**Shelf-carrying warehouse robot, with its shelf**

**Who needs it and why**
- A regional hospital-supply authority, whose pickers spend most of a shift walking.
- It wants a low, battery-driven robot that drives under a legged shelf, lifts it, carries it to a picker and sets it down again.
- It buys by open tender: 200 robots a year, each with one shelf.

**Work**
- Carry 500 kg, shelf included, at 1.4 m/s or more. Stop from full speed within 2 m.
- Run 8 hours on 48 V at an average of 160 W.
- Carry the shelf's feet at least 30 mm off the floor.
- Present any of the shelf's four faces to the picker. In a storage cell the robot must change direction without swinging the shelf.
- Hold at least 16 bins. When presented, the lowest bin floor is at most 500 mm up.
- Travel safely with 100 kg in the bins of any one face and the rest empty.

**Site**
- Storage cells are 1.0 m square, each with a floor code at its centre.
- Doors are 2.1 m high.
- The goods lift allows 300 kg for robot and empty shelf.
- The floor has steps and dips up to 3 mm, and card dust.
- The existing 48 V, 30 A chargers have two sprung probes, 70 and 110 mm above the floor, with 50 mm reach.
- ISO 3691-4 applies. The area is closed to people.

**Service and price**
- The authority's own technicians change a drive wheel in 30 minutes with hand tools.
- Wearing parts come from the ordinary trade.
- Price: at most €20,000 with shelf.

**Our means**
- Our shop does assembly, machining, welding and sheet metal.
- Regular suppliers cover mouldings, castings, forgings, extrusions, gears, springs, heat treatment, coating, circuit boards, rubber, packaging and wire work.

The designer's answer:

**1. What the load and the floor ask**

The robot is budgeted at 150 kg, so it weighs 650 kg loaded. A stop at 1.0 m/s² then takes 650 N through the tyres. From 1.57 m/s it needs 1.57²/2 = 1.23 m, plus 0.24 m of delay. The hard cases are a drive wheel over a dip and a shelf loaded on one face.

**2. Turning inside the shelf's legs**

The legs' inner corners lie 583 mm from the cell's centre. A steered nose wheel with a fixed axle 305 mm behind the centre would swing the nose about 750 mm from its turning point, into the legs. So two driven wheels sit left and right of the centre, 585 mm apart, with two casters ahead and two behind. The body is 670 x 900 mm with 160 mm corners. Over its safety edge it sweeps 494 mm, which leaves 89 mm to the legs.

**3. Keeping both driven wheels on the floor**

- Sprung drive wheels are the usual answer. At a friction of 0.35 the loaded stop needs 650/0.35 = 1,860 N on them. The empty robot weighs 1,470 N, so such springs would lift it off its casters.
- Instead the load presses the wheels down. The lift platform rests on two pivots 200 mm ahead of the axle and on a link 189 mm behind it. The link stands on a hinged sub-frame with the rear casters. By levers, 31% of the payload reaches the drive wheels: about 1,500 N, plus an estimated 780 N of the robot's own weight.
- Both front casters hang on one rocker, so the main frame stands on three points. The rocker swings 2.1° each way, or 5.3 mm at a caster.
- Pivots are 20 mm hardened C45 pins in bronze bushes. The bushes wear, so they are a catalogue size, 20 x 24 x 20 mm. Each stands 0.3 mm out of one side of its eye, so that bronze takes the side thrust.

**4. Driving**

Each wheel has a 750 W servo and a 20:1 planetary reducer: 2.39 x 20 x 0.9 = 43 N m. Two wheels of 100 mm radius push with 860 N, enough for 1.3 m/s² before rolling losses. The drivers ramp at 0.8 m/s² in travel. At 3,000 rpm the robot runs at 1.57 m/s. The reducer's output bearings are rated for 6 kN of wheel load; even all 2.3 kN on one wheel stays below that. The 200 x 50 mm polyurethane treads are cast on iron hubs.

**5. A lift that rests without torque**

The stroke is 60 mm: 20 mm closes the gap under the shelf and 40 mm clears its feet. Payload, carriage and deck weigh about 5.3 kN.

- A scissor starting at 10° would need 5.3/tan 10° = 30 kN of thrust.
- Ball screws would back-drive under the load, so it would hang on a brake. Four of them also need coupling.
- Two eccentric cams on one shaft win. Both ends of the stroke are dead centres, where an error of 5° costs less than 0.2 mm of height.

With 30 mm of throw the cams need about 5.3 x 32 = 170 N m, before guide friction. The 240:1 helical-worm reducer is rated at 300 N m. The cams are 120 mm discs of case-hardened 16MnCr5, since the rollers run on their rims.

At mid-stroke the cams push sideways with 5.3 x 0.37 = 2.0 kN. Four 25 mm posts, 300 mm apart each way, take that and the moment of an off-centre load.

**6. Turning the shelf, not the stock**

The shelf's corners sweep 639 mm, too far for a 1.0 m cell. So the deck turns back while the body turns. It runs on a 340 mm slewing ring, driven through a 20- and 120-tooth pair. A full shelf has about 500 x (0.9² + 0.9²)/12 = 68 kg m². The rated 80 N m brings it to 45°/s in about 0.7 s.

The deck plate is 10 mm aluminium, 670 mm across: 9 kg, where steel would weigh 27. If a 180 kg one-sided shelf bore wholly on the rim, 1,770 N x 150 mm over a 300 mm width gives 53 MPa. A full shelf in a 1.0 m/s² stop presses harder, with about 3,000 N and 90 MPa. The plate yields at 130 MPa or more; fatigue at its screw holes is to be worked out.

**7. The shelf**

Five tiers of four bins make 20, open to all four faces. The base is 40 mm steel tube, and its outriggers carry the shelf's weight out to the deck's rim, under the side bins. The shelf lies loose on a rubber pad; a 1.0 m/s² stop asks a friction of only 0.1. With 100 kg in one side's bins it starts to tip at about 80 x 9.81 x 0.33/(180 x 0.75) = 1.9 m/s².

**8. Energy and stopping**

Eight hours at 160 W take 1,280 Wh. Lead-acid at half discharge would weigh about 70 kg. The lithium iron phosphate pack holds 48 x 28 = 1,344 Wh in 14.5 kg. Stop buttons, safety edges and obstacle sensors go to one safety relay, which has the drivers ramp the motors down before it removes torque. If the supply fails, a standby battery keeps the brakes open until the wheels stand.

**9. Making 200 a year**

The price rules out patterns and press tools for the frames. It also puts one servo type in three places, 600 a year.

- **Frames, platform, carriage:** laser-cut S235 plate and sawn bar, welded. Seats and bores are machined after welding, so the cutter needs room to run out.
- **Shells:** rolled DC01 sheet, with radii of 1,000 and 160 mm.
- **Shafts, pins, housings:** turned. Running faces are hardened and ground.
- **Wheel hubs:** sand cast, then turned all over.
- **Gears:** hobbed C45 with hardened teeth.
- **Brackets and covers:** laser-cut sheet, bent where needed.
- **Bins:** cut and folded card.
- **Bought:** motors, reducers, casters, slewing ring, bearings, pivot bushes, battery, drivers and sensors. The slewing ring, track rollers and wheel reducers are sealed against card dust.

**10. Assembly, cables and service**

1. Weld, machine and coat the frames. Press in the bushes.
2. Pin the rocker and the sub-frame to the main frame.
3. Build the lift on the bench. Tighten the post holders with the carriage down, then pin the lift in.
4. Bolt on the drive modules, then the electrics, shells and side panels.
5. Fit the battery, gear guard, ring gear, covers and deck.
6. Build the shelf tier by tier and set it on the deck.

The battery's supply runs along the right side and most signals along the left, with slack loops to the platform and carriage. A side panel comes off by four side screws and two top screws, one of which lies under the deck's rim and is reached with the deck raised. Six screws then free the wheel. The battery comes out only after the deck is unscrewed, which I accept because it charges in place.

**11. Check against the brief**

- **500 kg:** to be tested. With the load 100 mm off centre I estimate up to 290 N m at the camshaft, against 300. That is too close for an estimate: the guides' friction must be measured, and a larger reducer fitted if it is higher.
- **Speed:** met, 1.57 m/s against 1.4.
- **Stop within 2 m:** 1.47 m by calculation; tyre grip to be tested.
- **8 hours:** missed once the battery has aged, to be tested before that. A new battery holds only 5% more than the shift takes, and must be run flat for it. An aged one needs a charge in the shift, about an hour from empty. The pack must grow to about 40 Ah: aged, 48 x 40 x 0.8 = 1,536 Wh still lasts the shift. It adds about 6 kg, and room for it has to be found.
- **Feet clear:** met, 40 mm; a 3 mm dip under one drive wheel takes about 3 mm of it, and 30 mm are asked.
- **Any face; no swing in the cell:** met: the deck turns without end stops, and the body turns inside the legs, 494 against 583 mm.
- **Bins:** met, 20 against 16; lowest tier 418 mm up, against 500.
- **100 kg on any one face:** missed with the heavy face to the left or right. The rear casters still roll with the sub-frame, and I estimate that the far drive wheel lifts in a 2.6 mm dip. Such a shelf must travel with its heavy face fore or aft. In a cell the shelf keeps its heading, so that rule cannot always hold: the rear casters need a rocker of their own. I estimate that it leaves only 110 N on the far wheel, which then grips with 0.35 x 110 = 39 N. A stop at 1.0 m/s² asks (150 + 180)/2 = 165 N of it and would slew the robot, so with its heavy face to the side such a shelf must creep, on a gentler ramp. Grip, sideways stability and the rocker's room at the spring plate must be worked out. The changes named in this list hold up the release; none is in the model that follows yet.
- **3 mm floor:** missed in part. The front rocker and the frame hinge have the travel, but the rear casters have no joint in roll, so one can lift until they get their rocker. Starting with both front casters against a step asks 1.7 x 0.46 = 0.78 kN for the payload alone; a friction of 0.35 gives 0.35 x 2.3 = 0.80 kN. With the robot's own weight that falls short, so larger front casters must be worked out; grip to be tested.
- **Cell:** met at rest; turning is to be tested. The shelf is 913 mm over its screw heads and the robot 944 mm over its stop buttons. Turning, the robot sweeps 988 mm, which leaves 6 mm a side for positioning. If the position error works out larger, the body must be shortened.
- **Floor code and card dust:** a camera at the robot's centre looks down on the code; reading it through dust is to be tested. The camshaft's 6205 bearings are called up without seals and must be the sealed kind.
- **Door:** met, 1,900 mm with the shelf raised, against 2,100.
- **300 kg:** the budget is 230 kg. Adding up the pieces suggests nearer 265, or 271 with the larger battery, and the rear rocker and the laser scanners come on top; to be weighed. The sums that take the robot at 150 kg must then be redone.
- **Charger:** contact heights met, 70 and 110 mm; docking to be tested.
- **ISO 3691-4:** not shown. A safety-rated sensor in a 30 mm barrel may not be obtainable, and a larger scanner would need a slot across the nose. The stop button stands 22 mm out and the sensor dome 13, ahead of the 6 mm edge. Neither fields nor edges may be relied on to protect people; the area stays closed. The gap under the lowered deck's skirt is open, 25 mm high. Nose and tail need slots for safety laser scanners, and the stop buttons must sit back behind the edge's face. The skirt's gap is 85 mm with the deck up and comes down on a hand: a pressure-sensitive strip must stop the lift, hung below the skirt from the gear guard, which sinks with the deck but does not turn.
- **Wheel in 30 minutes:** to be tested.
- **Ordinary trade parts:** missed in part. Casters, rolling bearings, pivot bushes, keys and circlips are; the drive treads are cast on our own hubs. The deck pad is a flat ring, cut from 3 mm rubber sheet. The obstacle sensor is open. The hubs must take a catalogue press-on tyre; whether a 200 mm tyre leaves room for a rim around the reducer's screw heads is to be checked.
- **Price:** not costed; it must be, against the €20,000, before release. Welded plate, the shared servo and frames without press tools serve it; the larger battery and the laser scanners work against it.

design.py (build123d, millimetres) builds the pieces and their assembly, and ends with product, the parts list, where each made piece names the folder of its shop programs. Its other words: bodies: what moves as one, the first standing still; joins: how the copies of a body hold; joints: a tree, each at 0 in the pose drawn; stops: copies that meet at the end of a range; loops: pins that close a linkage; couples: gears, screws, belts and cables; followers: pushed along until they touch; rolls: how it runs on the floor; springs: their two ends; cables: drawn only; order: each copy with the way it comes from, and how far; show: about six seconds of the product at work; along: threaded on before the wire is fixed; bends: pressed aside as the other moves; carries: the load of its use; yearly: how many are made in a year; spec: the ratings, loads, sizes and flows of such a product; drives: what moves each axis; tools: tool points with their payload; unit: two parts of one bought reducer or screw; tolerances: datums, sizes and fits that matter, by piece. Part 1 of 4:

FILE: design.py
"""Shelf-lifting warehouse robot, 500 kg, with its five-tier shelf raised.

The nose points to -y and the axle lies along x; left and right are as seen from the front.
"""

import math
import re

from build123d import *


X, Y, Z = Vector(1, 0, 0), Vector(0, 1, 0), Vector(0, 0, 1)
SIDES = (-1, 1)
BOTTOM = (Align.CENTER, Align.CENTER, Align.MIN)
TOP = (Align.CENTER, Align.CENTER, Align.MAX)
PITCH = {3: 0.5, 4: 0.7, 5: 0.8, 6: 1, 8: 1.25, 10: 1.5}
CLEAR = {3: 3.4, 4: 4.5, 5: 5.5, 6: 6.6, 8: 9, 10: 11}  # ISO 273 medium
SINK = 2.24  # ISO 10642 head, in diameters
EDGE_BREAK = 0.3  # on the cut edges that a hand meets; it is drawn on the shells, the base plate, the rocker and its seat, the deck and its skirt only
FINGER = 20  # smaller holes are filled by screws and studs


def sin(degrees):
    return math.sin(math.radians(degrees))


def cos(degrees):
    return math.cos(math.radians(degrees))


def circle_of(count, diameter, start=0.0):
    """Points on a bolt circle."""
    return [(diameter / 2 * cos(start + k * 360 / count), diameter / 2 * sin(start + k * 360 / count)) for k in range(count)]


def corners_of(x, y):
    """The four points (+-x, +-y)."""
    return [(i * x, j * y) for j in SIDES for i in SIDES]


# Shell
WIDTH, LENGTH = 670, 900
SKIRT_Z, RIM_Z, SHELL_T = 25, 226, 1.5
BOW_R, BOW_ANGLE, CORNER_R, TANGENT = 1000, 10, 160, 2  # a short flat lies between the two rolled radii
NOSE_FLAT = WIDTH / 2 - BOW_R * sin(BOW_ANGLE) - TANGENT * cos(BOW_ANGLE) - CORNER_R * (1 - sin(BOW_ANGLE))
SIDE_Y = LENGTH / 2 - BOW_R * (1 - cos(BOW_ANGLE)) - TANGENT * sin(BOW_ANGLE) - CORNER_R * cos(BOW_ANGLE)
SIDE_S = NOSE_FLAT + TANGENT + math.radians(BOW_R * BOW_ANGLE + CORNER_R * (90 - BOW_ANGLE))  # s runs along the skin from the nose
FRONT_SEAM_Y, SEAM_Y, SEAM_GAP = -265, 150, 1  # between the seams a panel comes off for the tyre and the fuses
SEAM_STRIP, SEAM_LAP, SEAM_Z, SEAM_HOLES = (32, 160, 3), 11, 125, [(10, -65), (10, 65)]
FRONT_S, REAR_S = SIDE_S + SIDE_Y + FRONT_SEAM_Y - SEAM_GAP / 2, SIDE_S + SIDE_Y - SEAM_Y - SEAM_GAP / 2
STOP_Z, START_Z, SENSOR_Z = 204, 158, 108
STOP_D, START_D, SENSOR_D, PANEL_PLAY = 22, 19, 30, 0.4  # IEC 60947 22 mm and 19 mm panel holes, M30 barrel
SENSOR, SENSOR_RING, REAR_SENSOR_Z = (54, 44, 36), (36, 4), 163
SENSOR_DOME = (26, 9)  # it looks past the shelf's legs to both sides
TAIL_FITTINGS_S, TAIL_FITTINGS_Z = (-95, 95, 150), 150  # main switch, brake release and sounder
LAMP_Z, LAMP_S, LAMP_RISE, WINDOW_H, WINDOW_SLANT, WINDOW_R = 165, 240, 0.06, 50, 16, 6
WINDOWS_S = [(132, 188), (202, 256), (270, 340)]
LENS_S, LENS_H, LENS_T, LENS_INSET = (116, 372), 72, 3, 1.7
LAMP_FEET_S, LAMP_BACK, LAMP_T, LAMP_OPENING = (180, 290), 12, 3, (150, 40)
LAMP_SCREW_D, LAMP_SCREW_PILOT = 4.8, 3.8
LAMP_BOARD, LAMP_BOARD_HOLES, BOARD_T = (170, 50), corners_of(80, 20.5), 1.6
LAMP_PLUGS = {"link": (-68, 0), "feed": (66, -12), "side lamp": (66, 12)}
SIDE_LAMP, SIDE_LAMP_Y, SIDE_LAMP_Z, SIDE_LAMP_SCREW = (180, 16, 7), -35, 44, 100
BUMPER_H, BUMPER_T, BUMPER_LEAD = 18, 6, (20, 39)
TAB, TAB_HOLE = (24, 25, 4), 15
FRONT_FEET_S = (60, SIDE_S - 25)
REAR_FEET_S = (60, SIDE_S + SIDE_Y - 196)
FRONT_TABS_S = (SIDE_S + SIDE_Y - 130, SIDE_S + SIDE_Y + 60)
REAR_TABS_S = (32, 190, SIDE_S + SIDE_Y - 260)
COVER_T, COVER_FRONT_Y, COVER_OPENING = 2, -150, 556
ANTENNA_AT, ANTENNA_D = [(-235, 345), (235, 345)], 12
FAN, FAN_T, FAN_HOLES, FAN_Y, FAN_Z = 60, 20, corners_of(25, 25), 240, 160  # 60 mm fan
VENT, VENT_PITCH, VENTS = (38, 4), 8, 6
CHARGE_Z, CHARGE_BLOCK, CHARGE_SCREWS = 90, (54, 84, 14), corners_of(20, 35)  # behind the skin, so that the safety edge stands further out than the contacts
CONTACT_AT, CONTACT_D, CONTACT_H, CONTACT_STUD, CONTACT_WINDOW = [(0, -20), (0, 20)], 24, 4, 32, 32
CONTACT_NUT_H, LUG_T, LUG_L, LUG_BARREL = 6.8, 1.2, 26, 7

# Main frame and sub-frame
BASE_Z, BASE_T, FIT_GAP = 27, 6, 2
FLOOR_Z = BASE_Z + BASE_T
WHEEL_D, WHEEL_W, TRACK, HUB_D, HUB_RIM, HUB_WEB, HUB_STEP = 200, 50, 585, 170, 8, 10, (169, 10)
AXLE_Z, BOND = WHEEL_D / 2, 0.03
CASTER_X, CASTER_Y, CASTER_H, CASTER_D, CASTER_TRAIL = 145, 305, 97, 75, 25
CASTER_PLATE, CASTER_PLATE_T, CASTER_HOLES = 92, 5, corners_of(36, 36)
SEAT, SEAT_T, SEAT_R = (150, 162), 8, 12
SEAT_Y, SEAT_Z = CASTER_Y - SEAT[1] / 2, CASTER_H + SEAT_T
RAIL_X, CHEEK_T, EYE_T, FORK_GAP, EYE_R = 192, 10, 20, 22, 18
FORK_W = FORK_GAP + 2 * CHEEK_T
PIN_D, PIN_PLAY, PIN_HEAD, PIN_TAIL, CLIP_T, CLIP_GROOVE = 20, 0.04, (25, 3), 5, 1.2, 19  # DIN 471 20 x 1.2
PIN_SEAT, PIN_PULLER = (PIN_D + 0.03, 7), (6, 10, 14)  # a press seat under the head keeps the pin from turning; a puller screws into the head
BUSH_D, BUSH_PRESS, BUSH_BORE, BUSH_L = 24, 0.05, PIN_D + 0.04, 20  # a catalogue size; pressing in closes the bore to the pin's size
BUSH_PROUD = 0.3  # out of one side of the eye, for the side thrust
# The hinge lies ahead of the axle, so that the link's load holds the nose down too: all casters stay on the floor while the load's line
# falls between the pivots and 225 behind the axle.
HINGE, PIVOT, SWING = (-45, 46), (-200, 76), 3  # (y, z)
LINK_Y, LINK_L, REAMER_WAY = 189, 40, 22
# The front casters ride on a rocker, so that the main frame stands on three points: the two drive wheels and the rocker's pin.
FRONT_CASTER_H, FRONT_CASTER_D, FRONT_CASTER_TRAIL = 88, 65, 20  # lower than the rear ones: the rocker swings between them and the battery
FRONT_CASTER_PLATE, FRONT_CASTER_HOLES = 80, corners_of(33, 33)
ROCKER, ROCKER_T, ROCKER_Z = (384, 102, 28), 5, 54
ROCKER_BELLY, ROCKER_EYE_R, ROCKER_WINDOW = 200, 23, (180, 56)  # its legs deepen toward the hub, inside the casters' sweep
ROCKER_SEAT_L, ROCKER_SEAT_WINDOW, ROCKER_SEAT_SLOT, ROCKER_SEAT_SLOT_X = 2 * CASTER_X + SEAT[0], (368, 82), (110, 28), 95
ROCKER_ROOM = SEAT[1] - 2 * ROCKER_T
ROCKER_HUB_D, ROCKER_HUB_L, LEAD_IN = 32, ROCKER_ROOM - FORK_GAP + EYE_T, 0.5
SEAT_RIB_X, SEAT_RIB_WINDOW = RAIL_X + (FORK_W - ROCKER_T) / 2, (110, 38)  # in line with the outer rail cheek, a rib carries the seat's front leg and backs the stop
ROCKER_GAP = SEAT_Z - FRONT_CASTER_H - 2 * ROCKER_T
ROCK = round(math.degrees(math.atan(2 * ROCKER_GAP / ROCKER[0])), 1)  # each way, until an end of the rocker meets the seat
ROCKER_WAY = (2 * SEAT_RIB_X - ROCKER_T - FIT_GAP, ROCKER_ROOM + FIT_GAP)  # the rocker goes in from below, with its casters
BASE_WINDOWS = [(-169, (320, 72)), (-CASTER_Y, ROCKER_WAY)]  # y and size
BAR_T, BAR_TOP, ARM_TOP = 12, 83, 60
TIE_BAR, TIE_BAR_Y, NOTCH_PLAY = (10, 60), -122, 0.4  # it carries the wheels' moment across the frame
SIDE_RAIL, SIDE_RAIL_X, SIDE_RAIL_Z = (10, 10), 241, 155  # above the wheel motor, which leaves the hinge's axis open for reamer and pins
TAIL_RAIL, TAIL_RAIL_X, TAIL_RAIL_L = (8, 25), 232.5, 215
SPRING_Y, SPRING_D, SPRING_WIRE, SPRING_COILS, SPRING_FREE = 270, 30, 2.5, 6, 72
SPRING_SEAT, SPRING_SPIGOT = (34, 3), (24, 12)
SPRING_PLATE, SPRING_PLATE_Z = (100, 152, 10), 65
LOW_BUFFER, LOW_BUFFER_Y, HIGH_BUFFER, HIGH_BUFFER_Y = (20, 10), 365, (40, 40), 350  # the upper one is squeezed over the last half degree
CAMERA_OPENING, CAMERA_BRIDGE, CAMERA_BRIDGE_T, CAMERA_FEET = 150, (164, 44, 84), 2, corners_of(96, 12)
CAMERA, CAMERA_HOLES = (44, 44, 20), corners_of(15, 13)
UPRIGHT, UPRIGHT_Y, UPRIGHT_TOP, UPRIGHT_HOLES_Z = (35, 30), 150, 168, (55, 100, 145)
UPRIGHT_THREAD, UPRIGHT_DRILL = 8, 12
UPRIGHT_X = RAIL_X + FORK_W / 2
PLATE_X, PLATE_T, PLATE_H = UPRIGHT_X + UPRIGHT[0], 10, 132
SEAT_RELIEF, SEAT_CUTTER = 4, 40  # the base plate is cut back behind the uprights' seats, so that the cutter runs out
WHEEL_GUARD_X, WHEEL_GUARD_TOP, WHEEL_GUARD_T, WHEEL_GUARD_L = (221, 238, 263.5, 329.5), 206.5, 2, 200  # x of ears, foot, web and edge
BRIDGE, BRIDGE_Y, BRIDGE_Z, BRIDGE_T, BRIDGE_FOOT = (486, 148), 303, 132, 4, 30
BRIDGE_FLANGE, BRIDGE_FEET = (462, 30), corners_of(262, 52)
SPRING_L = BRIDGE_Z - SPRING_PLATE_Z - SPRING_PLATE[2] - 2 * SPRING_SEAT[1]

# Servo motors: flange, length, pilot, bolt circle, shaft, shaft length, key width, key height over the axis
SERVO_750, SERVO_400 = (80, 140, 70, 90, 19, 35, 6, 12), (60, 120, 50, 70, 14, 30, 5, 9)
MOTOR_FLANGE, SOCKET_H, RUN = 8, 10, 0.1
DRIVE_RATIO, LIFT_RATIO, TURN_RATIO = 20, 240, 25
DRIVE_SPIGOT, DRIVE_NECK, DRIVE_FLANGE, DRIVE_BOLTS = 104, 22, (130, 8), circle_of(6, 117, 30)
MOTOR_X = PLATE_X + PLATE_T - DRIVE_NECK
DRIVE_L = TRACK / 2 + WHEEL_W / 2 - HUB_WEB - MOTOR_X
HUB_PILOT, HUB_BOLTS = 40, circle_of(6, 62)

# Lift
STROKE, SHAFT_Z, CAM_D, CAM_W, CAM_Y = 60, 146, 120, 20, 157
SHAFT_D, JOURNAL_D, BEARING_D, BEARING_W, SPACER_L = 30, 25, 52, 15, 20  # bearing 6205
SHAFT_BODY_D, SHAFT_LAND, STACK_GAP = 35, 5, 1  # the body is the gearbox's shoulder; the gap lets the end screws clamp what lies on the shaft
KEY_W, KEY_H, KEY_DEPTH, KEY_OVER, CAM_KEY_L, MAIN_KEY_L = 8, 7, 4, 3.3, CAM_W, 56  # DIN 6885; the cams' keys are square-ended and bear on their whole length
KEYWAY_R, CAM_WINDOW, CAM_WINDOW_X = 0.5, 44, 52
HOUSING_D, HOUSING_FLANGE, HOUSING_BOLTS, WALL_T = 64, (84, 8), circle_of(4, 74, 45), 10
HOUSING_L, RETAINER_T, FLOAT = WALL_T + HOUSING_FLANGE[1], 2, 3  # the rear bearing locates the shaft; the front one floats so far each way, for walls welded to +-2
FRONT_BEARING_Y, REAR_BEARING_Y = -CAM_Y + CAM_W / 2 + SPACER_L, CAM_Y + CAM_W / 2 + SPACER_L + BEARING_W  # outer faces
FRONT_WALL_Y, REAR_WALL_Y = FRONT_BEARING_Y + HOUSING_L, REAR_BEARING_Y - HOUSING_FLANGE[1]  # rear faces
SHAFT_ENDS = (-CAM_Y - CAM_W / 2 + STACK_GAP, REAR_BEARING_Y - STACK_GAP)
SHAFT_SHOULDERS = (FRONT_BEARING_Y + BEARING_W, CAM_Y - CAM_W / 2 - STACK_GAP)
END_WASHER = (32, 4)
WALL_BOTTOM, WALL_TOP = 105, 190
SWITCH_AT, SWITCH_D, SWITCH_L, SWITCH_GAP = [(50, -26), (50, 26)], 12, 52, 2
PLATFORM_X, PLATFORM_Z, PLATFORM_T = 95, 160, 8  # the platform's two side plates
CABLE_NOTCH, CABLE_NOTCH_Y = (52, 40), -78
GEARBOX_Y, GEARBOX_W, GEARBOX_BOLTS = 86, 90, corners_of(34, 34)
SHAFT_BODY = (SHAFT_SHOULDERS[0] + SHAFT_LAND, GEARBOX_Y - GEARBOX_W / 2)
GEARBOX_SPACER = (42, CAM_Y - CAM_W / 2 - GEARBOX_Y - GEARBOX_W / 2)  # the rear end screw clamps bearing, cam, this spacer and the hollow shaft to the shoulder
TORQUE_AT, TORQUE_ARM_T, TORQUE_EYE, TORQUE_BUSH = (-108, -18), 8, 42, (30, 10, 20)  # the gearbox rides on the camshaft; a rubber bush takes its torque, 2.7 kN
TORQUE_SEAT = TORQUE_BUSH[0] - 0.06  # bored H7, it grips the bush by 0.04 to 0.06
TORQUE_ARM_Y, TORQUE_POST_D, TORQUE_SPIGOT = GEARBOX_Y + (GEARBOX_W + TORQUE_ARM_T) / 2, 25, (16, 8)
TORQUE_POST_L = REAR_WALL_Y - WALL_T - TORQUE_ARM_Y - TORQUE_BUSH[2] / 2
LIFT_MOTOR_AT = (92, -31)  # from the camshaft
GUIDES, GUIDE_D, COLLAR = corners_of(150, 150), 25, (34, 8)  # hardened shafting, h6 as sold
BUSHING, BUSHING_FLANGE, BUSHING_BOLTS = (40, 112), (50, 8), circle_of(4, 51, 45)  # plain bearings in the sizes of LMKC25: they bear a shelf that is loaded on one side
BUSHING_PAD, PAD_DEPTH, BUSHING_PLAY = 56, 1, 0.1  # all four pads are milled in one set-up, after welding
PLATFORM_TOP = PLATFORM_Z + PLATFORM_T
BUSHING_Z = PLATFORM_TOP - PAD_DEPTH
HOLDER_FLANGE, HOLDER_HUB, HOLDER_BOLTS = (58, 8), (35, 29.5), circle_of(4, 47, 45)
HOLDER_SEAT, POST_SCREW_D, HOLDER_EAR = (GUIDE_D - 0.04, 24), 8, 66  # bored H7: the post is pressed in up to the lip and screwed to it
ROLLER_D, ROLLER_W, ROLLER_DROP, ROLLER_CHEEK_T = 52, 25, 30, 8
ROLLER_Z = SHAFT_Z + STROKE / 2 + CAM_D / 2 + ROLLER_D / 2
CARRIAGE, CARRIAGE_T, CARRIAGE_Z = 350, 10, ROLLER_Z + ROLLER_DROP
GUIDE_Z = BUSHING_Z + BUSHING_FLANGE[1] / 2 - BUSHING[1] / 2 - 2
GUIDE_L = CARRIAGE_Z + CARRIAGE_T + HOLDER_SEAT[1] - GUIDE_Z

# Turntable
YAW = 15
RING_OD, RING_ID, RACE_D, RING_H, RING_STEP = 340, 240, 290, 22, 3
RING_PILOT, RING_PILOT_ID, RING_PILOT_H = RING_ID - 0.06, 228, 2  # left standing when the carriage is faced
INNER_BOLTS, OUTER_BOLTS = circle_of(12, 262, 15), circle_of(12, 320)
MODULE, GEAR_TEETH, PINION_TEETH, BACKLASH, GEAR_T, GEAR_BORE = 3, 120, 20, 0.2, 12, 300
PINION_W, PINION_HUB, PINION_BEARING = 13, (38, 18), 192  # its bearing from the deck's centre, in degrees
PINION_AT = tuple(MODULE * (GEAR_TEETH + PINION_TEETH) / 2 * f(PINION_BEARING) for f in (cos, sin))
TURN_BOLTS, TURN_PILOT, TURN_MOTOR_AT = corners_of(25, 25), 40, (55, -30, -31)
RING_Z = CARRIAGE_Z + CARRIAGE_T
GEAR_Z = RING_Z + RING_STEP + RING_H
PINION_Z = GEAR_Z + GEAR_T - 2 - PINION_W
DECK_D, DECK_T, DECK_EYE = WIDTH, 10, 90  # as wide as the body, so that the side bins' middles lie over the pad's rim
PAD_D, PAD_ID, PAD_T = DECK_D - 4, 380, 3
DECK_SKIRT_D, DECK_SKIRT = 600, (4, 28)  # lowered, the skirt stays 25 above the cover: the finger gap of ISO 13854
DECK_Z = GEAR_Z + GEAR_T
HOME_AT, CAMERA_LEAD = (80, -55), (-58, 0, 36)  # the lead's hole: x, y, diameter
GUARD, GUARD_HOLES, GUARD_WINDOW = (DECK_SKIRT_D - 2 * DECK_SKIRT[0] - 10, RING_OD + 4, 1.5), corners_of(118, 166) + corners_of(166, 118), 72

# Electrics
BATTERY, BATTERY_Y, TRAY_T = (500, 150, 105), -265, 2
BATTERY_EARS, TRAY_SCREWS_X, BATTERY_EAR_Y = (-90, 90), (-200, 200), -356  # the ears lie between the two lamps
HANDLE, HANDLE_Y, HANDLE_SCREWS, PILOT_LAMP_AT = (96, 26, 8), -53, [(-59, 0), (59, 0)], (206, 19)
EAR, UNIT_FOOT = 12, 3  # mounting ears of the bought boxes
DRIVER, DRIVERS_X = (33, 120, 44), (100, 138, 176, 214)
COMPUTER, COMPUTER_X, RELAY, RELAY_X = (110, 120, 44), -132, (36, 100, 44), -212
BUS_BAR, BUS_LUG = (16, 3), (5, 1.5, 24, 8)  # the bar's width and thickness; the lug's screw, thickness, length and barrel
CONTACTOR, CONTACTOR_AT = (34, 62, 66), (292, 252)
PRECHARGER, PRECHARGER_AT = (26, 34, 22), (292, 328)
LEG_UNIT, LEG_UNIT_Z = (60, 56, 24), 84  # the brake resistor, on the bridge's right leg
STANDBY = (90, LEG_UNIT[1], 32)  # the standby battery, on the left leg: 20 AAA cells (IEC HR03, 10.5 x 44.5) in three nested rows beside their charger
DIODE, DIODE_AT = (26, 44, 22), (160, 411)
CONVERTER, CONVERTER_Z, FUSE_BOX, FUSE_BOX_Z = (44, 64, 24), 66, (44, 64, 24), 118
BRAKE_CONVERTER_AT = (-298, 260)
BRACKET_X, BRACKET_Y, BRACKET_W, BRACKET_T, BRACKET_TOP = 258, -228, 92, 4, 160
BRACKET_FEET = [(240, BRACKET_Y - 30), (240, BRACKET_Y + 30)]
PLUG, PLUG_AT, PLUG_HOLES, PLUG_POLE = (46, 52, 21), (292, -228), [(0, -14), (0, -34.6)], 10.3  # SB120: its two holes lie one behind the other, in the rib between the poles
BOARD, BOARD_HOLES, STANDOFF_H = (130, 100), corners_of(60, 45), 10
TIE, TIE_SLOT, TIE_Y, LONG_TIE_Y, CARRIAGE_TIES = (4.8, 1.2), (6, 2), 120, 85, [(-95, 22), (95, 22)]
PLATFORM_TIE_AT = (120, 45)
TIE_LOOP, LONG_TIE_LOOP = (WHEEL_GUARD_X[2] - WHEEL_GUARD_X[1], 19.5), (58.5, 9.5)  # inside
FRONT_ROW = ("obstacle", "start", "lamps", "battery", "lift up", "lift down", "home")
BOARD_PLUGS = {name: (15 * k - 45, -44) for k, name in enumerate(FRONT_ROW)} | {
    "supply": (58, -20), "drivers": (58, 20), "computer": (-58, -10), "serial": (-58, 15), "relay": (-30, 44), "fan": (-10, 44), "fields": (-46, 44)}

# Shelf
SHELF, TUBE, TUBE_T, TUBE_R, FOOT_T = 900, 40, 2, 3.2, 3
SHELF_Z, LEG_CLEAR, CROSS_RAIL_X = DECK_Z + DECK_T + PAD_T, 312, 200
SHELF_LIFT = SHELF_Z - LEG_CLEAR
RAIL_L = SHELF + 2 * TUBE_T - 2 * TUBE
OUTRIGGER_L = RAIL_L / 2 - CROSS_RAIL_X - TUBE / 2  # from each cross rail out under the side bins: the shelf bears on the pad out to its rim
CODE_PLATE = (2 * CROSS_RAIL_X - TUBE, 160, 2)
POST, POST_T, POST_L, POST_TOP = 35, 2, 1800, 1878
KEYHOLE_PITCH, KEYHOLE_FIRST, KEYHOLES, KEYHOLE_D, KEYHOLE_SLOT, KEYHOLE_DROP = 38.1, 14.5, 39, 12, 7, 10
LEG_SCREW_ROWS, LEG_SCREW_D, LEG_SCREW_PILOT = (40, 45), 5.5, 4.4
RIVET_NECK, RIVET_HEAD, RIVET_D = (6.5, 2.2), (10, 2), 5
BEAM_L, BEAM_H, BEAM_W, BEAM_T, BEAM_RIVET, BEAM_NOTCH = 887, 65, 20, 1.5, 17, (28, 24, 50)
BEAM_ROWS, BAND_ROWS = (30, 22, 14, 6), (35, 26, 18, 10, 2)
PANEL, PANEL_T, PANEL_GAP = (294, 887, 26), 0.8, 2
PANEL_BREAK = 0.2  # the edge break of this thin sheet
BIN_H, BIN_T, BIN_FRONT, BIN_LIP, BIN_SLOPE, BIN_R, BIN_FLAP = 258, 3, 425, 100, 40, 45, 40
MIDDLE_BIN, SIDE_BIN = (468, 385, 228), (850, 188, BIN_H)  # width, depth, height of the back
BAND, HOOK_W, HOOK_T = (886, 55, 1.5), 22, 1
BAND_COLOURS = {"Red": "#c41f33", "Orange": "#f79a34", "Yellow": "#e3dd4e", "Green": "#37a34a", "Blue": "#2570dc"}
LABEL = (100, 23, 0.3)


def frame(origin, z, x):
    """The place whose z and x axes point the given ways."""
    return Location(Plane(Vector(origin), x_dir=x, z_dir=z))


def outline(*corners):
    """A face in XY through corners (x, y) or (x, y, radius)."""
    ends, arcs = [], []
    for before, corner, after in zip((corners[-1], *corners), corners, (*corners[1:], corners[0])):
        p = Vector(*corner[:2])
        u, v = (Vector(*before[:2]) - p).normalized(), (Vector(*after[:2]) - p).normalized()
        radius, half = (corner[2] if len(corner) > 2 else 0), u.get_angle(v) / 2
        a, b = (p + w * radius * cos(half) / sin(half) for w in (u, v))
        ends.append((a, b))
        arcs.append([Edge.make_three_point_arc(a, p + (u + v).normalized() * (radius / sin(half) - radius), b)] if radius else [])
    edges = []
    for arc, (_, b), (a, _) in zip(arcs, ends, (*ends[1:], ends[0])):
        edges += arc + ([Edge.make_line(b, a)] if (a - b).length > 1e-6 else [])
    face = Face(Wire(edges))
    return face if face.normal_at().Z > 0 else -face


def symmetric(*corners):
    """The outline whose right half has these corners."""
    return outline(*corners, *[(-c[0], *c[1:]) for c in reversed(corners)])


def turned(*corners):
    """The half section (radius, z) of a round piece."""
    return Plane.XZ * outline(*corners)


def open_wires(face):
    """The outline of a face, and those of its windows that a finger gets into."""
    return [face.outer_wire(), *[wire for wire in face.inner_wires() if max(wire.bounding_box().size) > FINGER]]


def open_edges(part):
    """The edges of those wires on the lowest and the highest face."""
    faces = part.faces().sort_by(Axis.Z)
    return [edge for face in (faces[0], faces[-1]) for wire in open_wires(face) for edge in wire.edges()]


def run_of(step):
    """A step is a straight length, or (radius, degrees to the left)."""
    return step[0] * abs(math.radians(step[1])) if isinstance(step, tuple) else step


def walk(steps, start, heading, distance, left=0.0):
    """Point and heading after that distance along the steps, moved to the left of the line."""
    x, y = start
    for step in steps:
        run = min(distance, run_of(step))
        if isinstance(step, tuple):
            radius = math.copysign(step[0], step[1])
            turn = math.degrees(run / radius)
            x, y = x + radius * (sin(heading + turn) - sin(heading)), y - radius * (cos(heading + turn) - cos(heading))
            heading += turn
        else:
            x, y = x + run * cos(heading), y + run * sin(heading)
        distance -= run
    return Vector(x - left * sin(heading), y + left * cos(heading)), heading


def rail(steps, start, heading, left, span=None):
    """The lines and arcs that run beside the steps, between two distances."""
    edges, done = [], 0
    for step in steps:
        a, b = done, done + run_of(step)
        done = b
        if span:
            a, b = max(a, span[0]), min(b, span[1])
        if b - a > 1e-6:
            p, m, q = (walk(steps, start, heading, d, left)[0] for d in (a, (a + b) / 2, b))
            edges.append(Edge.make_three_point_arc(p, m, q) if isinstance(step, tuple) else Edge.make_line(p, q))
    return edges


def closed(one, other):
    """The face between two rails that run the same way."""
    face = Face(Wire([*one, Edge.make_line(one[-1] @ 1, other[-1] @ 1), *reversed(other), Edge.make_line(other[0] @ 0, one[0] @ 0)]))
    return face if face.normal_at().Z > 0 else -face


def strip(steps, start, heading, thickness):
    """The section of a bent sheet that lies to the left of the steps."""
    return closed(rail(steps, start, heading, 0), rail(steps, start, heading, thickness))


def channel(width, height, t, inside=None):
    """A U on y = 0; its inside radius is one thickness unless given."""
    r = t + (inside or t)
    return strip([height - r, (r, 90), width - 2 * r, (r, 90), height - r], (-width / 2, height), -90, t)


def hat(width, height, foot, t):
    """A top hat on y = 0: its crown is width across and height high, outside."""
    leg = height - 4 * t
    return strip([foot - t, (2 * t, 90), leg, (t, -90), width - 4 * t, (t, -90), leg, (2 * t, 90), foot - t], (-width / 2 - foot, 0), 0, t)


FLANK = [(BOW_R, BOW_ANGLE), TANGENT, (CORNER_R, 90 - BOW_ANGLE), 2 * SIDE_Y]
SKIN = ([*reversed(FLANK), 2 * NOSE_FLAT, *FLANK], (-WIDTH / 2, SIDE_Y), -90)
NOSE = SIDE_S + 2 * SIDE_Y
HALF_TURN = Rot(0, 0, 180)


def skin_rail(s0, s1, inset):
    return rail(*SKIN, inset, (NOSE + s0, NOSE + s1))


def skin_band(s0, s1, outer, inner):
    """The plan of a strip that follows the skin."""
    return closed(skin_rail(s0, s1, outer), skin_rail(s0, s1, inner))


def skin_plan(inset):
    """The whole plan of the body."""
    half = skin_rail(-SIDE_S, SIDE_S, inset)
    return closed(half, [edge.mirror(Plane.XZ) for edge in half])


def on_skin(s, z, inset=0.0):
    """A place on the shell: z points out of it and y up."""
    point, heading = walk(*SKIN, NOSE + s, inset)
    return frame(point + Z * z, (sin(heading), -cos(heading), 0), (cos(heading), sin(heading), 0))


def tab_at(s, z):
    """A tab inside the shell: its edge spans the curve, and y points inward."""
    a, b = (on_skin(s + side * TAB[0] / 2, z, SHELL_T + 0.02).position for side in SIDES)
    return frame((a + b) / 2, Z, (b - a).normalized())


def tabs_at(front, rear, z):
    return [tab_at(side * s, z) for s in front for side in SIDES] + [HALF_TURN * tab_at(side * s, z) for s in rear for side in SIDES]


def tab_holes(tabs):
    return [tuple((tab * Pos(0, TAB_HOLE)).position)[:2] for tab in tabs]


def window_corners(s0, s1, side):
    """One lamp segment, as (s, z)."""
    corners = [(s0, -1), (s1, -1), (s1 + WINDOW_SLANT, 1), (s0 + WINDOW_SLANT, 1)]
    return [(side * s, LAMP_Z + LAMP_RISE * (s - LAMP_S) + up * WINDOW_H / 2) for s, up in corners]


def involute_gear(teeth):
    """A spur gear's outline, with a tooth on +x."""
    # The fillets that the hob leaves at the roots are not drawn
    pitch = MODULE * teeth / 2
    base, root, tip = pitch * cos(20), pitch - 1.25 * MODULE, pitch + MODULE
    involute = lambda r: math.degrees(math.sqrt(max(r * r / base**2 - 1, 0)) - math.acos(min(base / r, 1)))
    half = lambda r: 90 / teeth - math.degrees(BACKLASH / 2 / pitch) + involute(pitch) - involute(r)
    low, edges = max(base, root), []
    for k in range(teeth):
        at = lambda r, a: Vector(r * cos(k * 360 / teeth + a), r * sin(k * 360 / teeth + a))
        flank = lambda side: [at(r, side * half(r)) for r in (low, (2 * low + tip) / 3, tip)]
        rise, fall = flank(-1), flank(1)[::-1]
        feet = at(root, -half(low)), at(root, half(low))
        edges += [Edge.make_three_point_arc(*rise), Edge.make_line(rise[2], fall[0]), Edge.make_three_point_arc(*fall), Edge.make_line(feet[1], at(root, 360 / teeth - half(low)))]
        if low > root:
            edges += [Edge.make_line(feet[0], rise[0]), Edge.make_line(fall[2], feet[1])]
    return Face(Wire(edges))


FEET = tabs_at(FRONT_FEET_S, REAR_FEET_S, FLOOR_Z)
COVER_TABS = tabs_at(FRONT_TABS_S, REAR_TABS_S, RIM_Z - COVER_T - TAB[2])
LAMP_FEET = [tab_at(side * s, LAMP_Z - LENS_H / 2 - TAB[2]) for side in SIDES for s in LAMP_FEET_S]
LAMP_INSET = LENS_INSET + LENS_T + 0.3
LENS_ENDS = [on_skin(s, LAMP_Z, LAMP_INSET).position for s in LENS_S]
LAMP_WAY = (LENS_ENDS[1] - LENS_ENDS[0]).normalized()
LAMP_BACK_AT = frame((LENS_ENDS[0] + LENS_ENDS[1]) / 2 + Z.cross(LAMP_WAY) * LAMP_BACK, LAMP_WAY.cross(Z), LAMP_WAY)  # the housing's back; z toward the lens
FLIP = Pos(0, 0, 2 * LAMP_Z) * Rot(0, 180, 0)  # the left lamp is the right one, upside down


def ears_of(size):
    return [(0, side * (size[1] + EAR) / 2) for side in SIDES]


def shifted(points, x, y):
    return [(x + u, y + v) for u, v in points]


BASE_TAPS = {
    4: CAMERA_FEET + shifted(ears_of(CONTACTOR), *CONTACTOR_AT) + shifted(ears_of(PRECHARGER), *PRECHARGER_AT) + shifted([p[::-1] for p in ears_of(DIODE)], *DIODE_AT)
    + shifted(ears_of(CONVERTER), *BRAKE_CONVERTER_AT),
    5: tab_holes(FEET) + BRACKET_FEET,
    6: [(0, LOW_BUFFER_Y), *shifted(BRIDGE_FEET, 0, BRIDGE_Y)],
}
BRIDGE_UNITS = [(x, DRIVER) for x in DRIVERS_X] + [(COMPUTER_X, COMPUTER), (RELAY_X, RELAY)]
BRIDGE_TAPS = {3: BOARD_HOLES, 4: [p for x, size in BRIDGE_UNITS for p in shifted(ears_of(size), x, 0)]}
LEG_TAPS = [frame((side * BRIDGE[0] / 2, 0, LEG_UNIT_Z + z - FLOOR_Z), X * side, Y) for side in SIDES for _, z in ears_of(LEG_UNIT)]
ROCKER_TAPS = [p for side in SIDES for p in shifted(FRONT_CASTER_HOLES, side * CASTER_X, 0)]
ROCKER_SEAT_TAPS = [(x, BATTERY_EAR_Y + CASTER_Y) for x in BATTERY_EARS + TRAY_SCREWS_X]
BRACKET_TAPS = [(y, z) for z, size in ((CONVERTER_Z, CONVERTER), (FUSE_BOX_Z, FUSE_BOX)) for _, y in ears_of(size)]


def keyhole_z(row):
    """The middle of a keyhole's eye, from the post's top."""
    return -KEYHOLE_FIRST - row * KEYHOLE_PITCH


def hooked_z(row):
    """Where a rivet rests in that keyhole."""
    return POST_TOP + keyhole_z(row) - KEYHOLE_DROP - (KEYHOLE_SLOT - RIVET_NECK[0]) / 2


def leg_screw_z(row):
    return keyhole_z(row) - KEYHOLE_DROP / 2


TIERS_Z = [SHELF_Z + TUBE + PANEL[2]] + [hooked_z(row) + BEAM_RIVET for row in BEAM_ROWS]


# ---------------------------------------------------------------- shell and lamps


def cut_edges(shell, s):
    """Where the laser's cuts meet the outer and the inner face of a shell that runs from -s to s."""
    skins = [Wire(skin_rail(-s, s, inset)) for inset in (0, SHELL_T)]
    rolled = lambda face: any(all(skin.distance_to((v.X, v.Y, 0)) < 0.01 for v in face.outer_wire().vertices()) for skin in skins)
    edges = [edge for face in shell.faces() if rolled(face) for edge in face.edges()]
    return [edge for edge in edges if edges.count(edge) == 1]


def make_front_shell():
    with BuildPart() as shell:
        extrude(Plane.XY.offset(SKIRT_Z) * skin_band(-FRONT_S, FRONT_S, 0, SHELL_T), RIM_Z - SKIRT_Z)
        for side in SIDES:
            for s0, s1 in WINDOWS_S:
                plane = Plane(on_skin(side * (s0 + s1 + WINDOW_SLANT) / 2, LAMP_Z, -5))
                corners = [plane.to_local_coords(on_skin(s, z, SHELL_T / 2).position) for s, z in window_corners(s0, s1, side)]
                extrude(plane * outline(*[(c.X, c.Y, WINDOW_R) for c in corners]), -20, mode=Mode.SUBTRACT)
        for s, z, d in front_shell_holes():
            with Locations(on_skin(s, z)):
                Hole(d / 2, 5)
        chamfer(cut_edges(shell, FRONT_S), EDGE_BREAK)
    return shell.part


def front_shell_holes():
    return [(0, STOP_Z, STOP_D + PANEL_PLAY), (0, START_Z, START_D + PANEL_PLAY), (0, SENSOR_Z, SENSOR_D + PANEL_PLAY), (*BUMPER_LEAD, 6)]


SIDE_LAMP_LEAD = 10 - SIDE_LAMP[0] / 2
SIDE_PANEL_HOLES = [(y + way * u, SEAM_Z + v) for y, way in ((FRONT_SEAM_Y, 1), (SEAM_Y, -1)) for u, v in SEAM_HOLES]


def make_side_panel():
    """Drawn in (y, z); the left and the right one are the same piece."""
    front, rear = FRONT_SEAM_Y + SEAM_GAP / 2, SEAM_Y - SEAM_GAP / 2
    with BuildPart() as panel:
        extrude(outline((front, SKIRT_Z), (rear, SKIRT_Z), (rear, RIM_Z), (front, RIM_Z)), SHELL_T)
        with Locations(*SIDE_PANEL_HOLES):
            Hole(CLEAR[5] / 2)
        with Locations((SIDE_LAMP_Y, SIDE_LAMP_Z)):
            with GridLocations(SIDE_LAMP_SCREW, 0, 2, 1):
                Hole(CLEAR[3] / 2)
            with Locations((SIDE_LAMP_LEAD, 0)):
                Hole(4)
    return panel.part


def make_seam_strip():
    """Welded behind a shell's end, it takes the side panel's screws; x = 0 is the seam."""
    width, height, t = SEAM_STRIP
    with BuildPart() as lap:
        with BuildSketch(), Locations((width / 2 - SEAM_LAP, 0)):
            RectangleRounded(width, height, 3)
        extrude(amount=t)
        with Locations(*SEAM_HOLES):
            Hole(2)
    return lap.part


def rear_shell_holes():
    holes = [(0, STOP_Z, STOP_D + PANEL_PLAY), (0, REAR_SENSOR_Z, SENSOR_D + PANEL_PLAY), (*BUMPER_LEAD, 6)] + [(x, CHARGE_Z + z, CONTACT_WINDOW) for x, z in CONTACT_AT]
    holes += [(s, TAIL_FITTINGS_Z, START_D + PANEL_PLAY) for s in TAIL_FITTINGS_S]
    return holes + [(x, CHARGE_Z + z, CLEAR[4]) for x, z in CHARGE_SCREWS] + [(SIDE_S + SIDE_Y - FAN_Y + u, FAN_Z + v, CLEAR[4]) for u, v in FAN_HOLES]


def make_rear_shell():
    with BuildPart() as shell:
        extrude(Plane.XY.offset(SKIRT_Z) * skin_band(-REAR_S, REAR_S, 0, SHELL_T), RIM_Z - SKIRT_Z)
        with BuildSketch(*[Plane(on_skin(side * (SIDE_S + SIDE_Y - FAN_Y), FAN_Z)) for side in SIDES]):
            with GridLocations(0, VENT_PITCH, 1, VENTS):
                SlotOverall(*VENT)
        extrude(amount=-SHELL_T, mode=Mode.SUBTRACT)
        for s, z, d in rear_shell_holes():
            with Locations(on_skin(s, z)):
                Hole(d / 2, 5)
        chamfer(cut_edges(shell, REAR_S), EDGE_BREAK)
    return shell.part


def make_tab(hole):
    with BuildPart() as tab:
        extrude(symmetric((TAB[0] / 2, 0), (TAB[0] / 2, TAB[1], 6)), TAB[2])
        with Locations((0, TAB_HOLE)):
            Hole(hole / 2)
    return tab.part


def make_shell_foot():
    return make_tab(CLEAR[5] + 1)


def make_shell_tab():
    return make_tab(4)


def make_top_cover():
    """The right half; the left is the same piece turned over. Each slides out from under the raised deck."""
    with BuildPart() as cover:
        with BuildSketch() as plan:
            add(skin_plan(FIT_GAP))
            with Locations((0, COVER_FRONT_Y)):
                Rectangle(WIDTH, LENGTH, align=(Align.CENTER, Align.MAX), mode=Mode.SUBTRACT)
            with Locations((SEAM_GAP / 2, 0)):
                Rectangle(WIDTH, LENGTH, align=(Align.MAX, Align.CENTER), mode=Mode.SUBTRACT)
            Circle(COVER_OPENING / 2, mode=Mode.SUBTRACT)
            fillet(plan.vertices().group_by(Axis.Y)[0], 6)
        extrude(amount=COVER_T)
        with Locations(*[(x, y) for x, y in tab_holes(COVER_TABS) if x > 0]):
            Hole(CLEAR[5] / 2)
        with Locations(ANTENNA_AT[1]):
            Hole((ANTENNA_D + PANEL_PLAY) / 2)
    return cover.part


def make_lamp_lens():
    with BuildPart() as lens:
        extrude(skin_band(*LENS_S, LENS_INSET, LENS_INSET + LENS_T), LENS_H / 2, both=True)
    return lens.part


def make_lamp_housing():
    """A channel behind the lens; the LEDs shine through the opening in its back."""
    back = Plane(Pos(0, 0, -LAMP_Z) * LAMP_BACK_AT)
    reach = (LENS_ENDS[1] - LENS_ENDS[0]).length / 2
    plan = closed(skin_rail(*LENS_S, LAMP_INSET), [Edge.make_line(*(back.from_local_coords((side * reach, 0, -1)) for side in SIDES))])
    with BuildPart() as housing:
        extrude(Plane(back.origin, Z, back.x_dir) * channel(LENS_H, 80, LAMP_T), reach + 1, both=True)
        extrude(plan, LENS_H, both=True, mode=Mode.INTERSECT)
        with BuildSketch(back):
            RectangleRounded(*LAMP_OPENING, 3)
            with Locations(*LAMP_BOARD_HOLES):
                Circle(1.5)
        extrude(amount=LAMP_T, mode=Mode.SUBTRACT)
        with Locations(*tab_holes(LAMP_FEET[2:])):
            Hole(LAMP_SCREW_PILOT / 2)
    return housing.part


def make_board(size, holes):
    with BuildPart() as board:
        with BuildSketch():
            RectangleRounded(*size, 2)
        extrude(amount=BOARD_T)
        with Locations(*holes):
            Hole(1.6)
    return board.part


def make_lamp_board():
    return make_board(LAMP_BOARD, LAMP_BOARD_HOLES)


def make_controller_board():
    return make_board(BOARD, BOARD_HOLES)


def make_charge_block():
    with BuildPart() as block:
        with BuildSketch():
            RectangleRounded(*CHARGE_BLOCK[:2], 8)
        extrude(amount=CHARGE_BLOCK[2])
        with Locations(*CONTACT_AT):
            Hole(4.2)
        with Locations(*CHARGE_SCREWS):
            Hole(2)
    return block.part


def make_charge_contact():
    r = CONTACT_D / 2
    with BuildPart() as contact:
        revolve(turned((0, CONTACT_H), (r - 1, CONTACT_H), (r, CONTACT_H - 1), (r, 0), (4, 0), (4, 1 - CONTACT_STUD), (3, -CONTACT_STUD), (0, -CONTACT_STUD)))
    return contact.part

# ---------------------------------------------------------------- frames


def make_base_plate():
    seat_x, seat_y, fork_y = CASTER_X + SEAT[0] / 2 + 8, CASTER_Y + SEAT[1] / 2 + 8, HINGE[0] - EYE_R - 5
    with BuildPart() as plate:
        with BuildSketch():
            add(skin_plan(FIT_GAP))
            add(symmetric((50, 110, 20), (115, 22, 12), (160, fork_y, 12), (UPRIGHT_X, fork_y, 8), (UPRIGHT_X, 185, 10), (seat_x, 200, 10), (seat_x, seat_y, 10), (35, seat_y, 10), (35, LOW_BUFFER_Y - 25, 20)), mode=Mode.SUBTRACT)
            Circle(CAMERA_OPENING / 2, mode=Mode.SUBTRACT)
            with Locations(*[(side * (PLATE_X - SEAT_RELIEF + 60), 0) for side in SIDES]):
                RectangleRounded(120, 2 * UPRIGHT_Y + SEAT_CUTTER + 20, 10, mode=Mode.SUBTRACT)
            for y, size in BASE_WINDOWS:
                with Locations((0, y)):
                    RectangleRounded(*size, 20, mode=Mode.SUBTRACT)
        extrude(amount=BASE_T)
        chamfer(open_edges(plate), EDGE_BREAK)
        for d, points in BASE_TAPS.items():
            with Locations(*[frame(point, -Z, X) for point in points]):
                CounterSinkHole(d / 2, d / 2 + EDGE_BREAK, counter_sink_angle=90)
    return plate.part


def make_caster_seat():
    with BuildPart() as seat:
        extrude(Plane((0, 0, SEAT_T), Y, -X) * channel(SEAT[1], SEAT_Z - FLOOR_Z, SEAT_T, SEAT_R), SEAT[0] / 2, both=True)
        with Locations(*CASTER_HOLES):
            Hole(4, 2 * SEAT_T)
    return seat.part


def brushed(folded):
    """A channel with its cut edges broken on both skins, each of three flats and two bends; its round holes are left."""
    with BuildPart() as piece:
        add(folded)
        edges = [edge for face in piece.faces().sort_by(SortBy.AREA)[-10:] for edge in face.edges()]
        chamfer([edge for edge in edges if edges.count(edge) == 1 and not edge.is_closed], EDGE_BREAK)
    return piece.part


def folded_rocker_seat():
    """A channel across the nose: its legs hold the rocker's pin, whose middle is its origin, and its back carries the battery."""
    top = SEAT_Z - ROCKER_Z
    with BuildPart() as seat:
        extrude(Plane((0, 0, top), Y, -X) * channel(SEAT[1], SEAT_Z - FLOOR_Z, ROCKER_T), ROCKER_SEAT_L / 2, both=True)
        with BuildSketch(Plane.XY.offset(top)):
            RectangleRounded(*ROCKER_SEAT_WINDOW, 8)
        extrude(amount=-ROCKER_T, mode=Mode.SUBTRACT)
        with BuildSketch(Plane.XZ):
            with Locations(*[(side * ROCKER_SEAT_SLOT_X, (FLOOR_Z + SEAT_Z) / 2 - ROCKER_T - ROCKER_Z) for side in SIDES]):
                SlotOverall(*ROCKER_SEAT_SLOT)
        extrude(amount=SEAT[1] / 2, both=True, mode=Mode.SUBTRACT)
        with Locations(frame((0, -SEAT[1] / 2, 0), -Y, X)):
            CounterSinkHole(PIN_D / 2, PIN_D / 2 + LEAD_IN, counter_sink_angle=90)
        with Locations(*at_height(top, ROCKER_SEAT_TAPS)):
            Hole(3, ROCKER_T)
    return seat.part


def make_rocker_seat():
    return brushed(folded_rocker_seat())


def make_seat_rib():
    half, height, corner = ROCKER_ROOM / 2, SEAT_Z - ROCKER_T - FLOOR_Z, ROCKER_T + 1
    with BuildPart() as rib:
        with BuildSketch():
            add(symmetric((half, 0), (half, height - corner), (half - corner, height)))
            with Locations((0, height / 2)):
                SlotOverall(*SEAT_RIB_WINDOW, mode=Mode.SUBTRACT)
        extrude(amount=ROCKER_T)
    return rib.part


def folded_rocker():
    """A channel over both front casters; its origin is the middle of its pin."""
    (length, width, depth), top = ROCKER, FRONT_CASTER_H + ROCKER_T - ROCKER_Z
    with BuildPart() as rocker:
        extrude(Plane((0, 0, top), Y, -X) * channel(width, top + ROCKER_EYE_R + 1, ROCKER_T), length / 2, both=True)
        with BuildSketch(Plane.XZ):
            add(symmetric((ROCKER_EYE_R * sin(20), -ROCKER_EYE_R * cos(20)), (ROCKER_BELLY / 2, top - depth, 30), (length / 2, top - depth, 3), (length / 2, top)))
            Circle(ROCKER_EYE_R)
            Circle((ROCKER_HUB_D + NOTCH_PLAY) / 2, mode=Mode.SUBTRACT)
        extrude(amount=width / 2, both=True, mode=Mode.INTERSECT)
        with BuildSketch(Plane.XY.offset(top)):
            SlotOverall(*ROCKER_WINDOW)
        extrude(amount=-ROCKER_T, mode=Mode.SUBTRACT)
        with Locations(*at_height(top, ROCKER_TAPS)):
            Hole(3, ROCKER_T)
    return rocker.part


def make_caster_rocker():
    return brushed(folded_rocker())


def make_rocker_hub():
    with BuildPart() as hub:
        Cylinder(ROCKER_HUB_D / 2, ROCKER_HUB_L)
        with Locations(*[frame((0, 0, side * ROCKER_HUB_L / 2), Z * side, X) for side in SIDES]):
            CounterSinkHole(BUSH_D / 2, BUSH_D / 2 + LEAD_IN, counter_sink_angle=90)
    return hub.part


def make_eyed_plate(thickness, corners, eyes, bore):
    """A plate in the (y, z) plane with round eyes for pins or bushes."""
    with BuildPart() as plate:
        with BuildSketch():
            add(outline(*corners))
            with Locations(*eyes):
                Circle(EYE_R)
        extrude(amount=thickness)
        with Locations(*eyes):
            Hole(bore / 2)
    return plate.part


def on_eye(eye, degrees):
    return eye[0] + EYE_R * cos(degrees), eye[1] + EYE_R * sin(degrees)


def make_rail_cheek():
    a, b = (TIE_BAR_Y + side * (TIE_BAR[0] + NOTCH_PLAY) / 2 for side in SIDES)
    notch = [(a, FLOOR_Z), (a, FLOOR_Z + TIE_BAR[1]), (b, FLOOR_Z + TIE_BAR[1]), (b, FLOOR_Z)]
    corners = [(-SEAT_Y, FLOOR_Z), *notch, (HINGE[0], FLOOR_Z), on_eye(HINGE, 56), (-105, 112, 20), (-140, 112, 20), (-165, 97, 20), (-214, 97, 10), (-SEAT_Y, 80)]
    return make_eyed_plate(CHEEK_T, corners, [HINGE, PIVOT], PIN_D)


def make_swing_arm():
    """Its neck passes under the wheel motor. The hole on the link's axis lets the reamer through to the bar lugs."""
    low, neck = on_eye(HINGE, -90), on_eye(HINGE, 25)
    corners = [low, (SEAT_Y - BAR_T, low[1], 6), (SEAT_Y, FLOOR_Z), (SEAT_Y, BAR_TOP), (LINK_Y - 9, BAR_TOP, 12), (140, ARM_TOP, 30), (60, ARM_TOP, 30), (30, neck[1], 30), neck]
    with BuildPart() as arm:
        add(make_eyed_plate(EYE_T, corners, [HINGE], BUSH_D))
        with Locations((LINK_Y, HINGE[1])):
            Hole(REAMER_WAY / 2)
    return arm.part


def make_bar_lug():
    eye = (LINK_Y, HINGE[1])
    return make_eyed_plate(CHEEK_T, [on_eye(eye, -90), (SEAT_Y - BAR_T, FLOOR_Z), (SEAT_Y - BAR_T, eye[1] + EYE_R), on_eye(eye, 90)], [eye], PIN_D)


def make_wall_lug():
    eye, face = (LINK_Y, HINGE[1] + LINK_L), REAR_WALL_Y - WALL_T
    corners = [on_eye(eye, 180), on_eye(eye, 45), (REAR_WALL_Y - 1, WALL_BOTTOM), (face, WALL_BOTTOM), (face, WALL_BOTTOM + 9), (LINK_Y - EYE_R, WALL_BOTTOM + 9, 4)]
    return make_eyed_plate(CHEEK_T, corners, [eye], PIN_D)


def make_pivot_lug():
    """It runs on to the rear wall as the platform's side beam: under the battery, over the wheel motor and under the turntable's reducer."""
    front, low, top, web = GUIDES[0][1] - 28, AXLE_Z + SERVO_750[0] / 2 + 9, PLATFORM_TOP + 3, PLATFORM_Z + 20
    under = [on_eye(PIVOT, -57), (-60, low, 30), (20, low, 20), (42, PLATFORM_Z, 10), (REAR_WALL_Y + 4, PLATFORM_Z)]
    over = [(REAR_WALL_Y + 4, web, 6), (16, web, 10), (0, top, 10), (front, top, 3), (front, SEAT_Z - 6, 6), on_eye(PIVOT, 102)]
    return make_eyed_plate(EYE_T, under + over, [PIVOT], BUSH_D)


def make_roller_cheek():
    return make_eyed_plate(ROLLER_CHEEK_T, [on_eye((0, 0), -25), (32, ROLLER_DROP), (-32, ROLLER_DROP), on_eye((0, 0), 205)], [(0, 0)], PIN_D)


def make_link():
    with BuildPart() as link:
        with BuildSketch():
            with Locations((0, LINK_L / 2)):
                SlotCenterToCenter(LINK_L, 2 * EYE_R, rotation=90)
        extrude(amount=EYE_T)
        with Locations((0, 0), (0, LINK_L)):
            Hole(BUSH_D / 2)
    return link.part


def make_bar(length, thickness, height):
    """A flat bar that stands on edge, along x."""
    with BuildPart() as bar:
        Box(length, thickness, height, align=BOTTOM)
    return bar.part


CROSS_BAR_SIZE, TIE_BAR_SIZE = (2 * RAIL_X - EYE_T, BAR_T, BAR_TOP - FLOOR_Z), (2 * UPRIGHT_X, *TIE_BAR)
SIDE_RAIL_SIZE, TAIL_RAIL_SIZE = (2 * UPRIGHT_Y - UPRIGHT[1], *SIDE_RAIL), (TAIL_RAIL_L, *TAIL_RAIL)


def make_cross_bar():
    return make_bar(*CROSS_BAR_SIZE)


def make_tie_bar():
    return make_bar(*TIE_BAR_SIZE)


def make_side_rail():
    return make_bar(*SIDE_RAIL_SIZE)


def make_tail_rail():
    return make_bar(*TAIL_RAIL_SIZE)


def make_spring_plate():
    with BuildPart() as plate:
        extrude(symmetric((SPRING_PLATE[0] / 2, 0), (HIGH_BUFFER[0] / 2 + 2, SPRING_PLATE[1], 12)), SPRING_PLATE[2])
        with Locations((0, SPRING_Y - SEAT_Y)):
            Hole(CLEAR[6] / 2)
    return plate.part


def make_spring_seat():
    (d, t), (spigot, h) = SPRING_SEAT, SPRING_SPIGOT
    with BuildPart() as seat:
        revolve(turned((3, 0), (d / 2, 0), (d / 2, t), (spigot / 2, t), (spigot / 2, t + h - 2), (spigot / 2 - 2, t + h), (3, t + h)))
    return seat.part


def make_tube(outside, inside, length, lead=0.0):
    a, b = inside / 2, outside / 2
    with BuildPart() as tube:
        revolve(turned((a, 0), (b - lead, 0), *[(b, lead), (b, length - lead)] * bool(lead), (b - lead, length), (a, length)))
    return tube.part


def make_spring():
    return make_tube(SPRING_D, SPRING_D - 2 * SPRING_WIRE, SPRING_L)


def make_bush():
    return make_tube(BUSH_D + BUSH_PRESS, BUSH_BORE, BUSH_L, 0.5)


PIN_GROOVE = (FORK_W + 0.6, FORK_W + 0.6 + CLIP_T + 0.1)  # from the head
ROCKER_GRIP = SEAT[1] + 1  # with room for the scatter of the seat's two bends
ROCKER_GROOVE = tuple(flank + ROCKER_GRIP - FORK_W for flank in PIN_GROOVE)


def make_pin(grip, seat_l, flanks):
    r, (d, h), end = (PIN_D - PIN_PLAY) / 2, PIN_HEAD, -grip - PIN_TAIL
    seat = [(PIN_SEAT[0] / 2, 0), (PIN_SEAT[0] / 2, -seat_l), (r, -seat_l)]
    groove = [(r, -flanks[0]), (CLIP_GROOVE / 2, -flanks[0]), (CLIP_GROOVE / 2, -flanks[1]), (r, -flanks[1])]
    with BuildPart() as pin:
        revolve(turned((0, h), (d / 2 - 0.5, h), (d / 2, h - 0.5), (d / 2, 0), *seat, *groove, (r, end + 1), (r - 1, end), (0, end)))
        revolve(Pos(0, 0, h) * tapped_blind(*PIN_PULLER), mode=Mode.SUBTRACT)
    return pin.part


def make_pivot_pin():
    return make_pin(FORK_W, PIN_SEAT[1], PIN_GROOVE)


def make_rocker_pin():
    return make_pin(ROCKER_GRIP, ROCKER_T, ROCKER_GROOVE)


def make_upright():
    with BuildPart() as upright:
        Box(*UPRIGHT, UPRIGHT_TOP - FLOOR_Z, align=BOTTOM)
        with Locations(*[frame((0, 0, z - FLOOR_Z), X, Y) for z in UPRIGHT_HOLES_Z]):
            Hole(4)
        revolve(Pos(0, 0, UPRIGHT_TOP - FLOOR_Z) * tapped_blind(4, UPRIGHT_THREAD, UPRIGHT_DRILL), mode=Mode.SUBTRACT)
    return upright.part


def make_wheel_guard():
    """It keeps the harness off the tyre. Its origin lies under the deck's centre, level with the uprights' tops."""
    (ear, foot, web, edge), t, top = WHEEL_GUARD_X, WHEEL_GUARD_T, WHEEL_GUARD_TOP - UPRIGHT_TOP
    half, ear_y = UPRIGHT_Y + UPRIGHT[1] / 2, UPRIGHT_Y - UPRIGHT[1] / 2
    with BuildPart() as guard:
        extrude(Plane.XZ * strip([web - ear - 2 * t, (2 * t, 90), top - 4 * t, (t, -90), edge - web - t], (ear, 0), 0, t), half, both=True)
        with Locations((ear, 0)):
            Box(2 * (foot - ear), 2 * ear_y, 2 * t, mode=Mode.SUBTRACT)
        with Locations(*[(web, side * (WHEEL_GUARD_L + half) / 2, top - 5 * t) for side in SIDES]):
            Box(2 * edge, half, top, align=BOTTOM, mode=Mode.SUBTRACT)
        with Locations(*[(UPRIGHT_X + UPRIGHT[0] / 2, side * UPRIGHT_Y) for side in SIDES]):
            Hole(CLEAR[4] / 2)
        with BuildSketch(Plane.YZ.offset(web)):
            with Locations(*[(side * TIE_Y, TIE_LOOP[1] + TIE[1] / 2) for side in SIDES]):
                Rectangle(*TIE_SLOT)
        extrude(amount=-t, mode=Mode.SUBTRACT)
        with BuildSketch(Plane.XY.offset(top)):
            with Locations(*[(edge - LONG_TIE_LOOP[0] - TIE[1] / 2, side * LONG_TIE_Y) for side in SIDES]):
                Rectangle(*TIE_SLOT, rotation=90)
        extrude(amount=-t, mode=Mode.SUBTRACT)
    return guard.part


DRIVE_PLATE_HOLES = [(side * UPRIGHT_Y, z - AXLE_Z) for side in SIDES for z in UPRIGHT_HOLES_Z]


def make_drive_plate():
    with BuildPart() as plate:
        with BuildSketch():
            RectangleRounded(2 * UPRIGHT_Y + UPRIGHT[1], PLATE_H, 5)
            with GridLocations(200, 0, 2, 1):
                SlotOverall(84, 44, rotation=90, mode=Mode.SUBTRACT)
        extrude(amount=PLATE_T)
        with Locations((0, 0, PLATE_T)):
            CounterSinkHole(DRIVE_SPIGOT / 2, DRIVE_SPIGOT / 2 + 0.5, counter_sink_angle=90)
        with Locations(*DRIVE_BOLTS):
            Hole(3)
        with Locations(*DRIVE_PLATE_HOLES):
            Hole(CLEAR[8] / 2)
    return plate.part
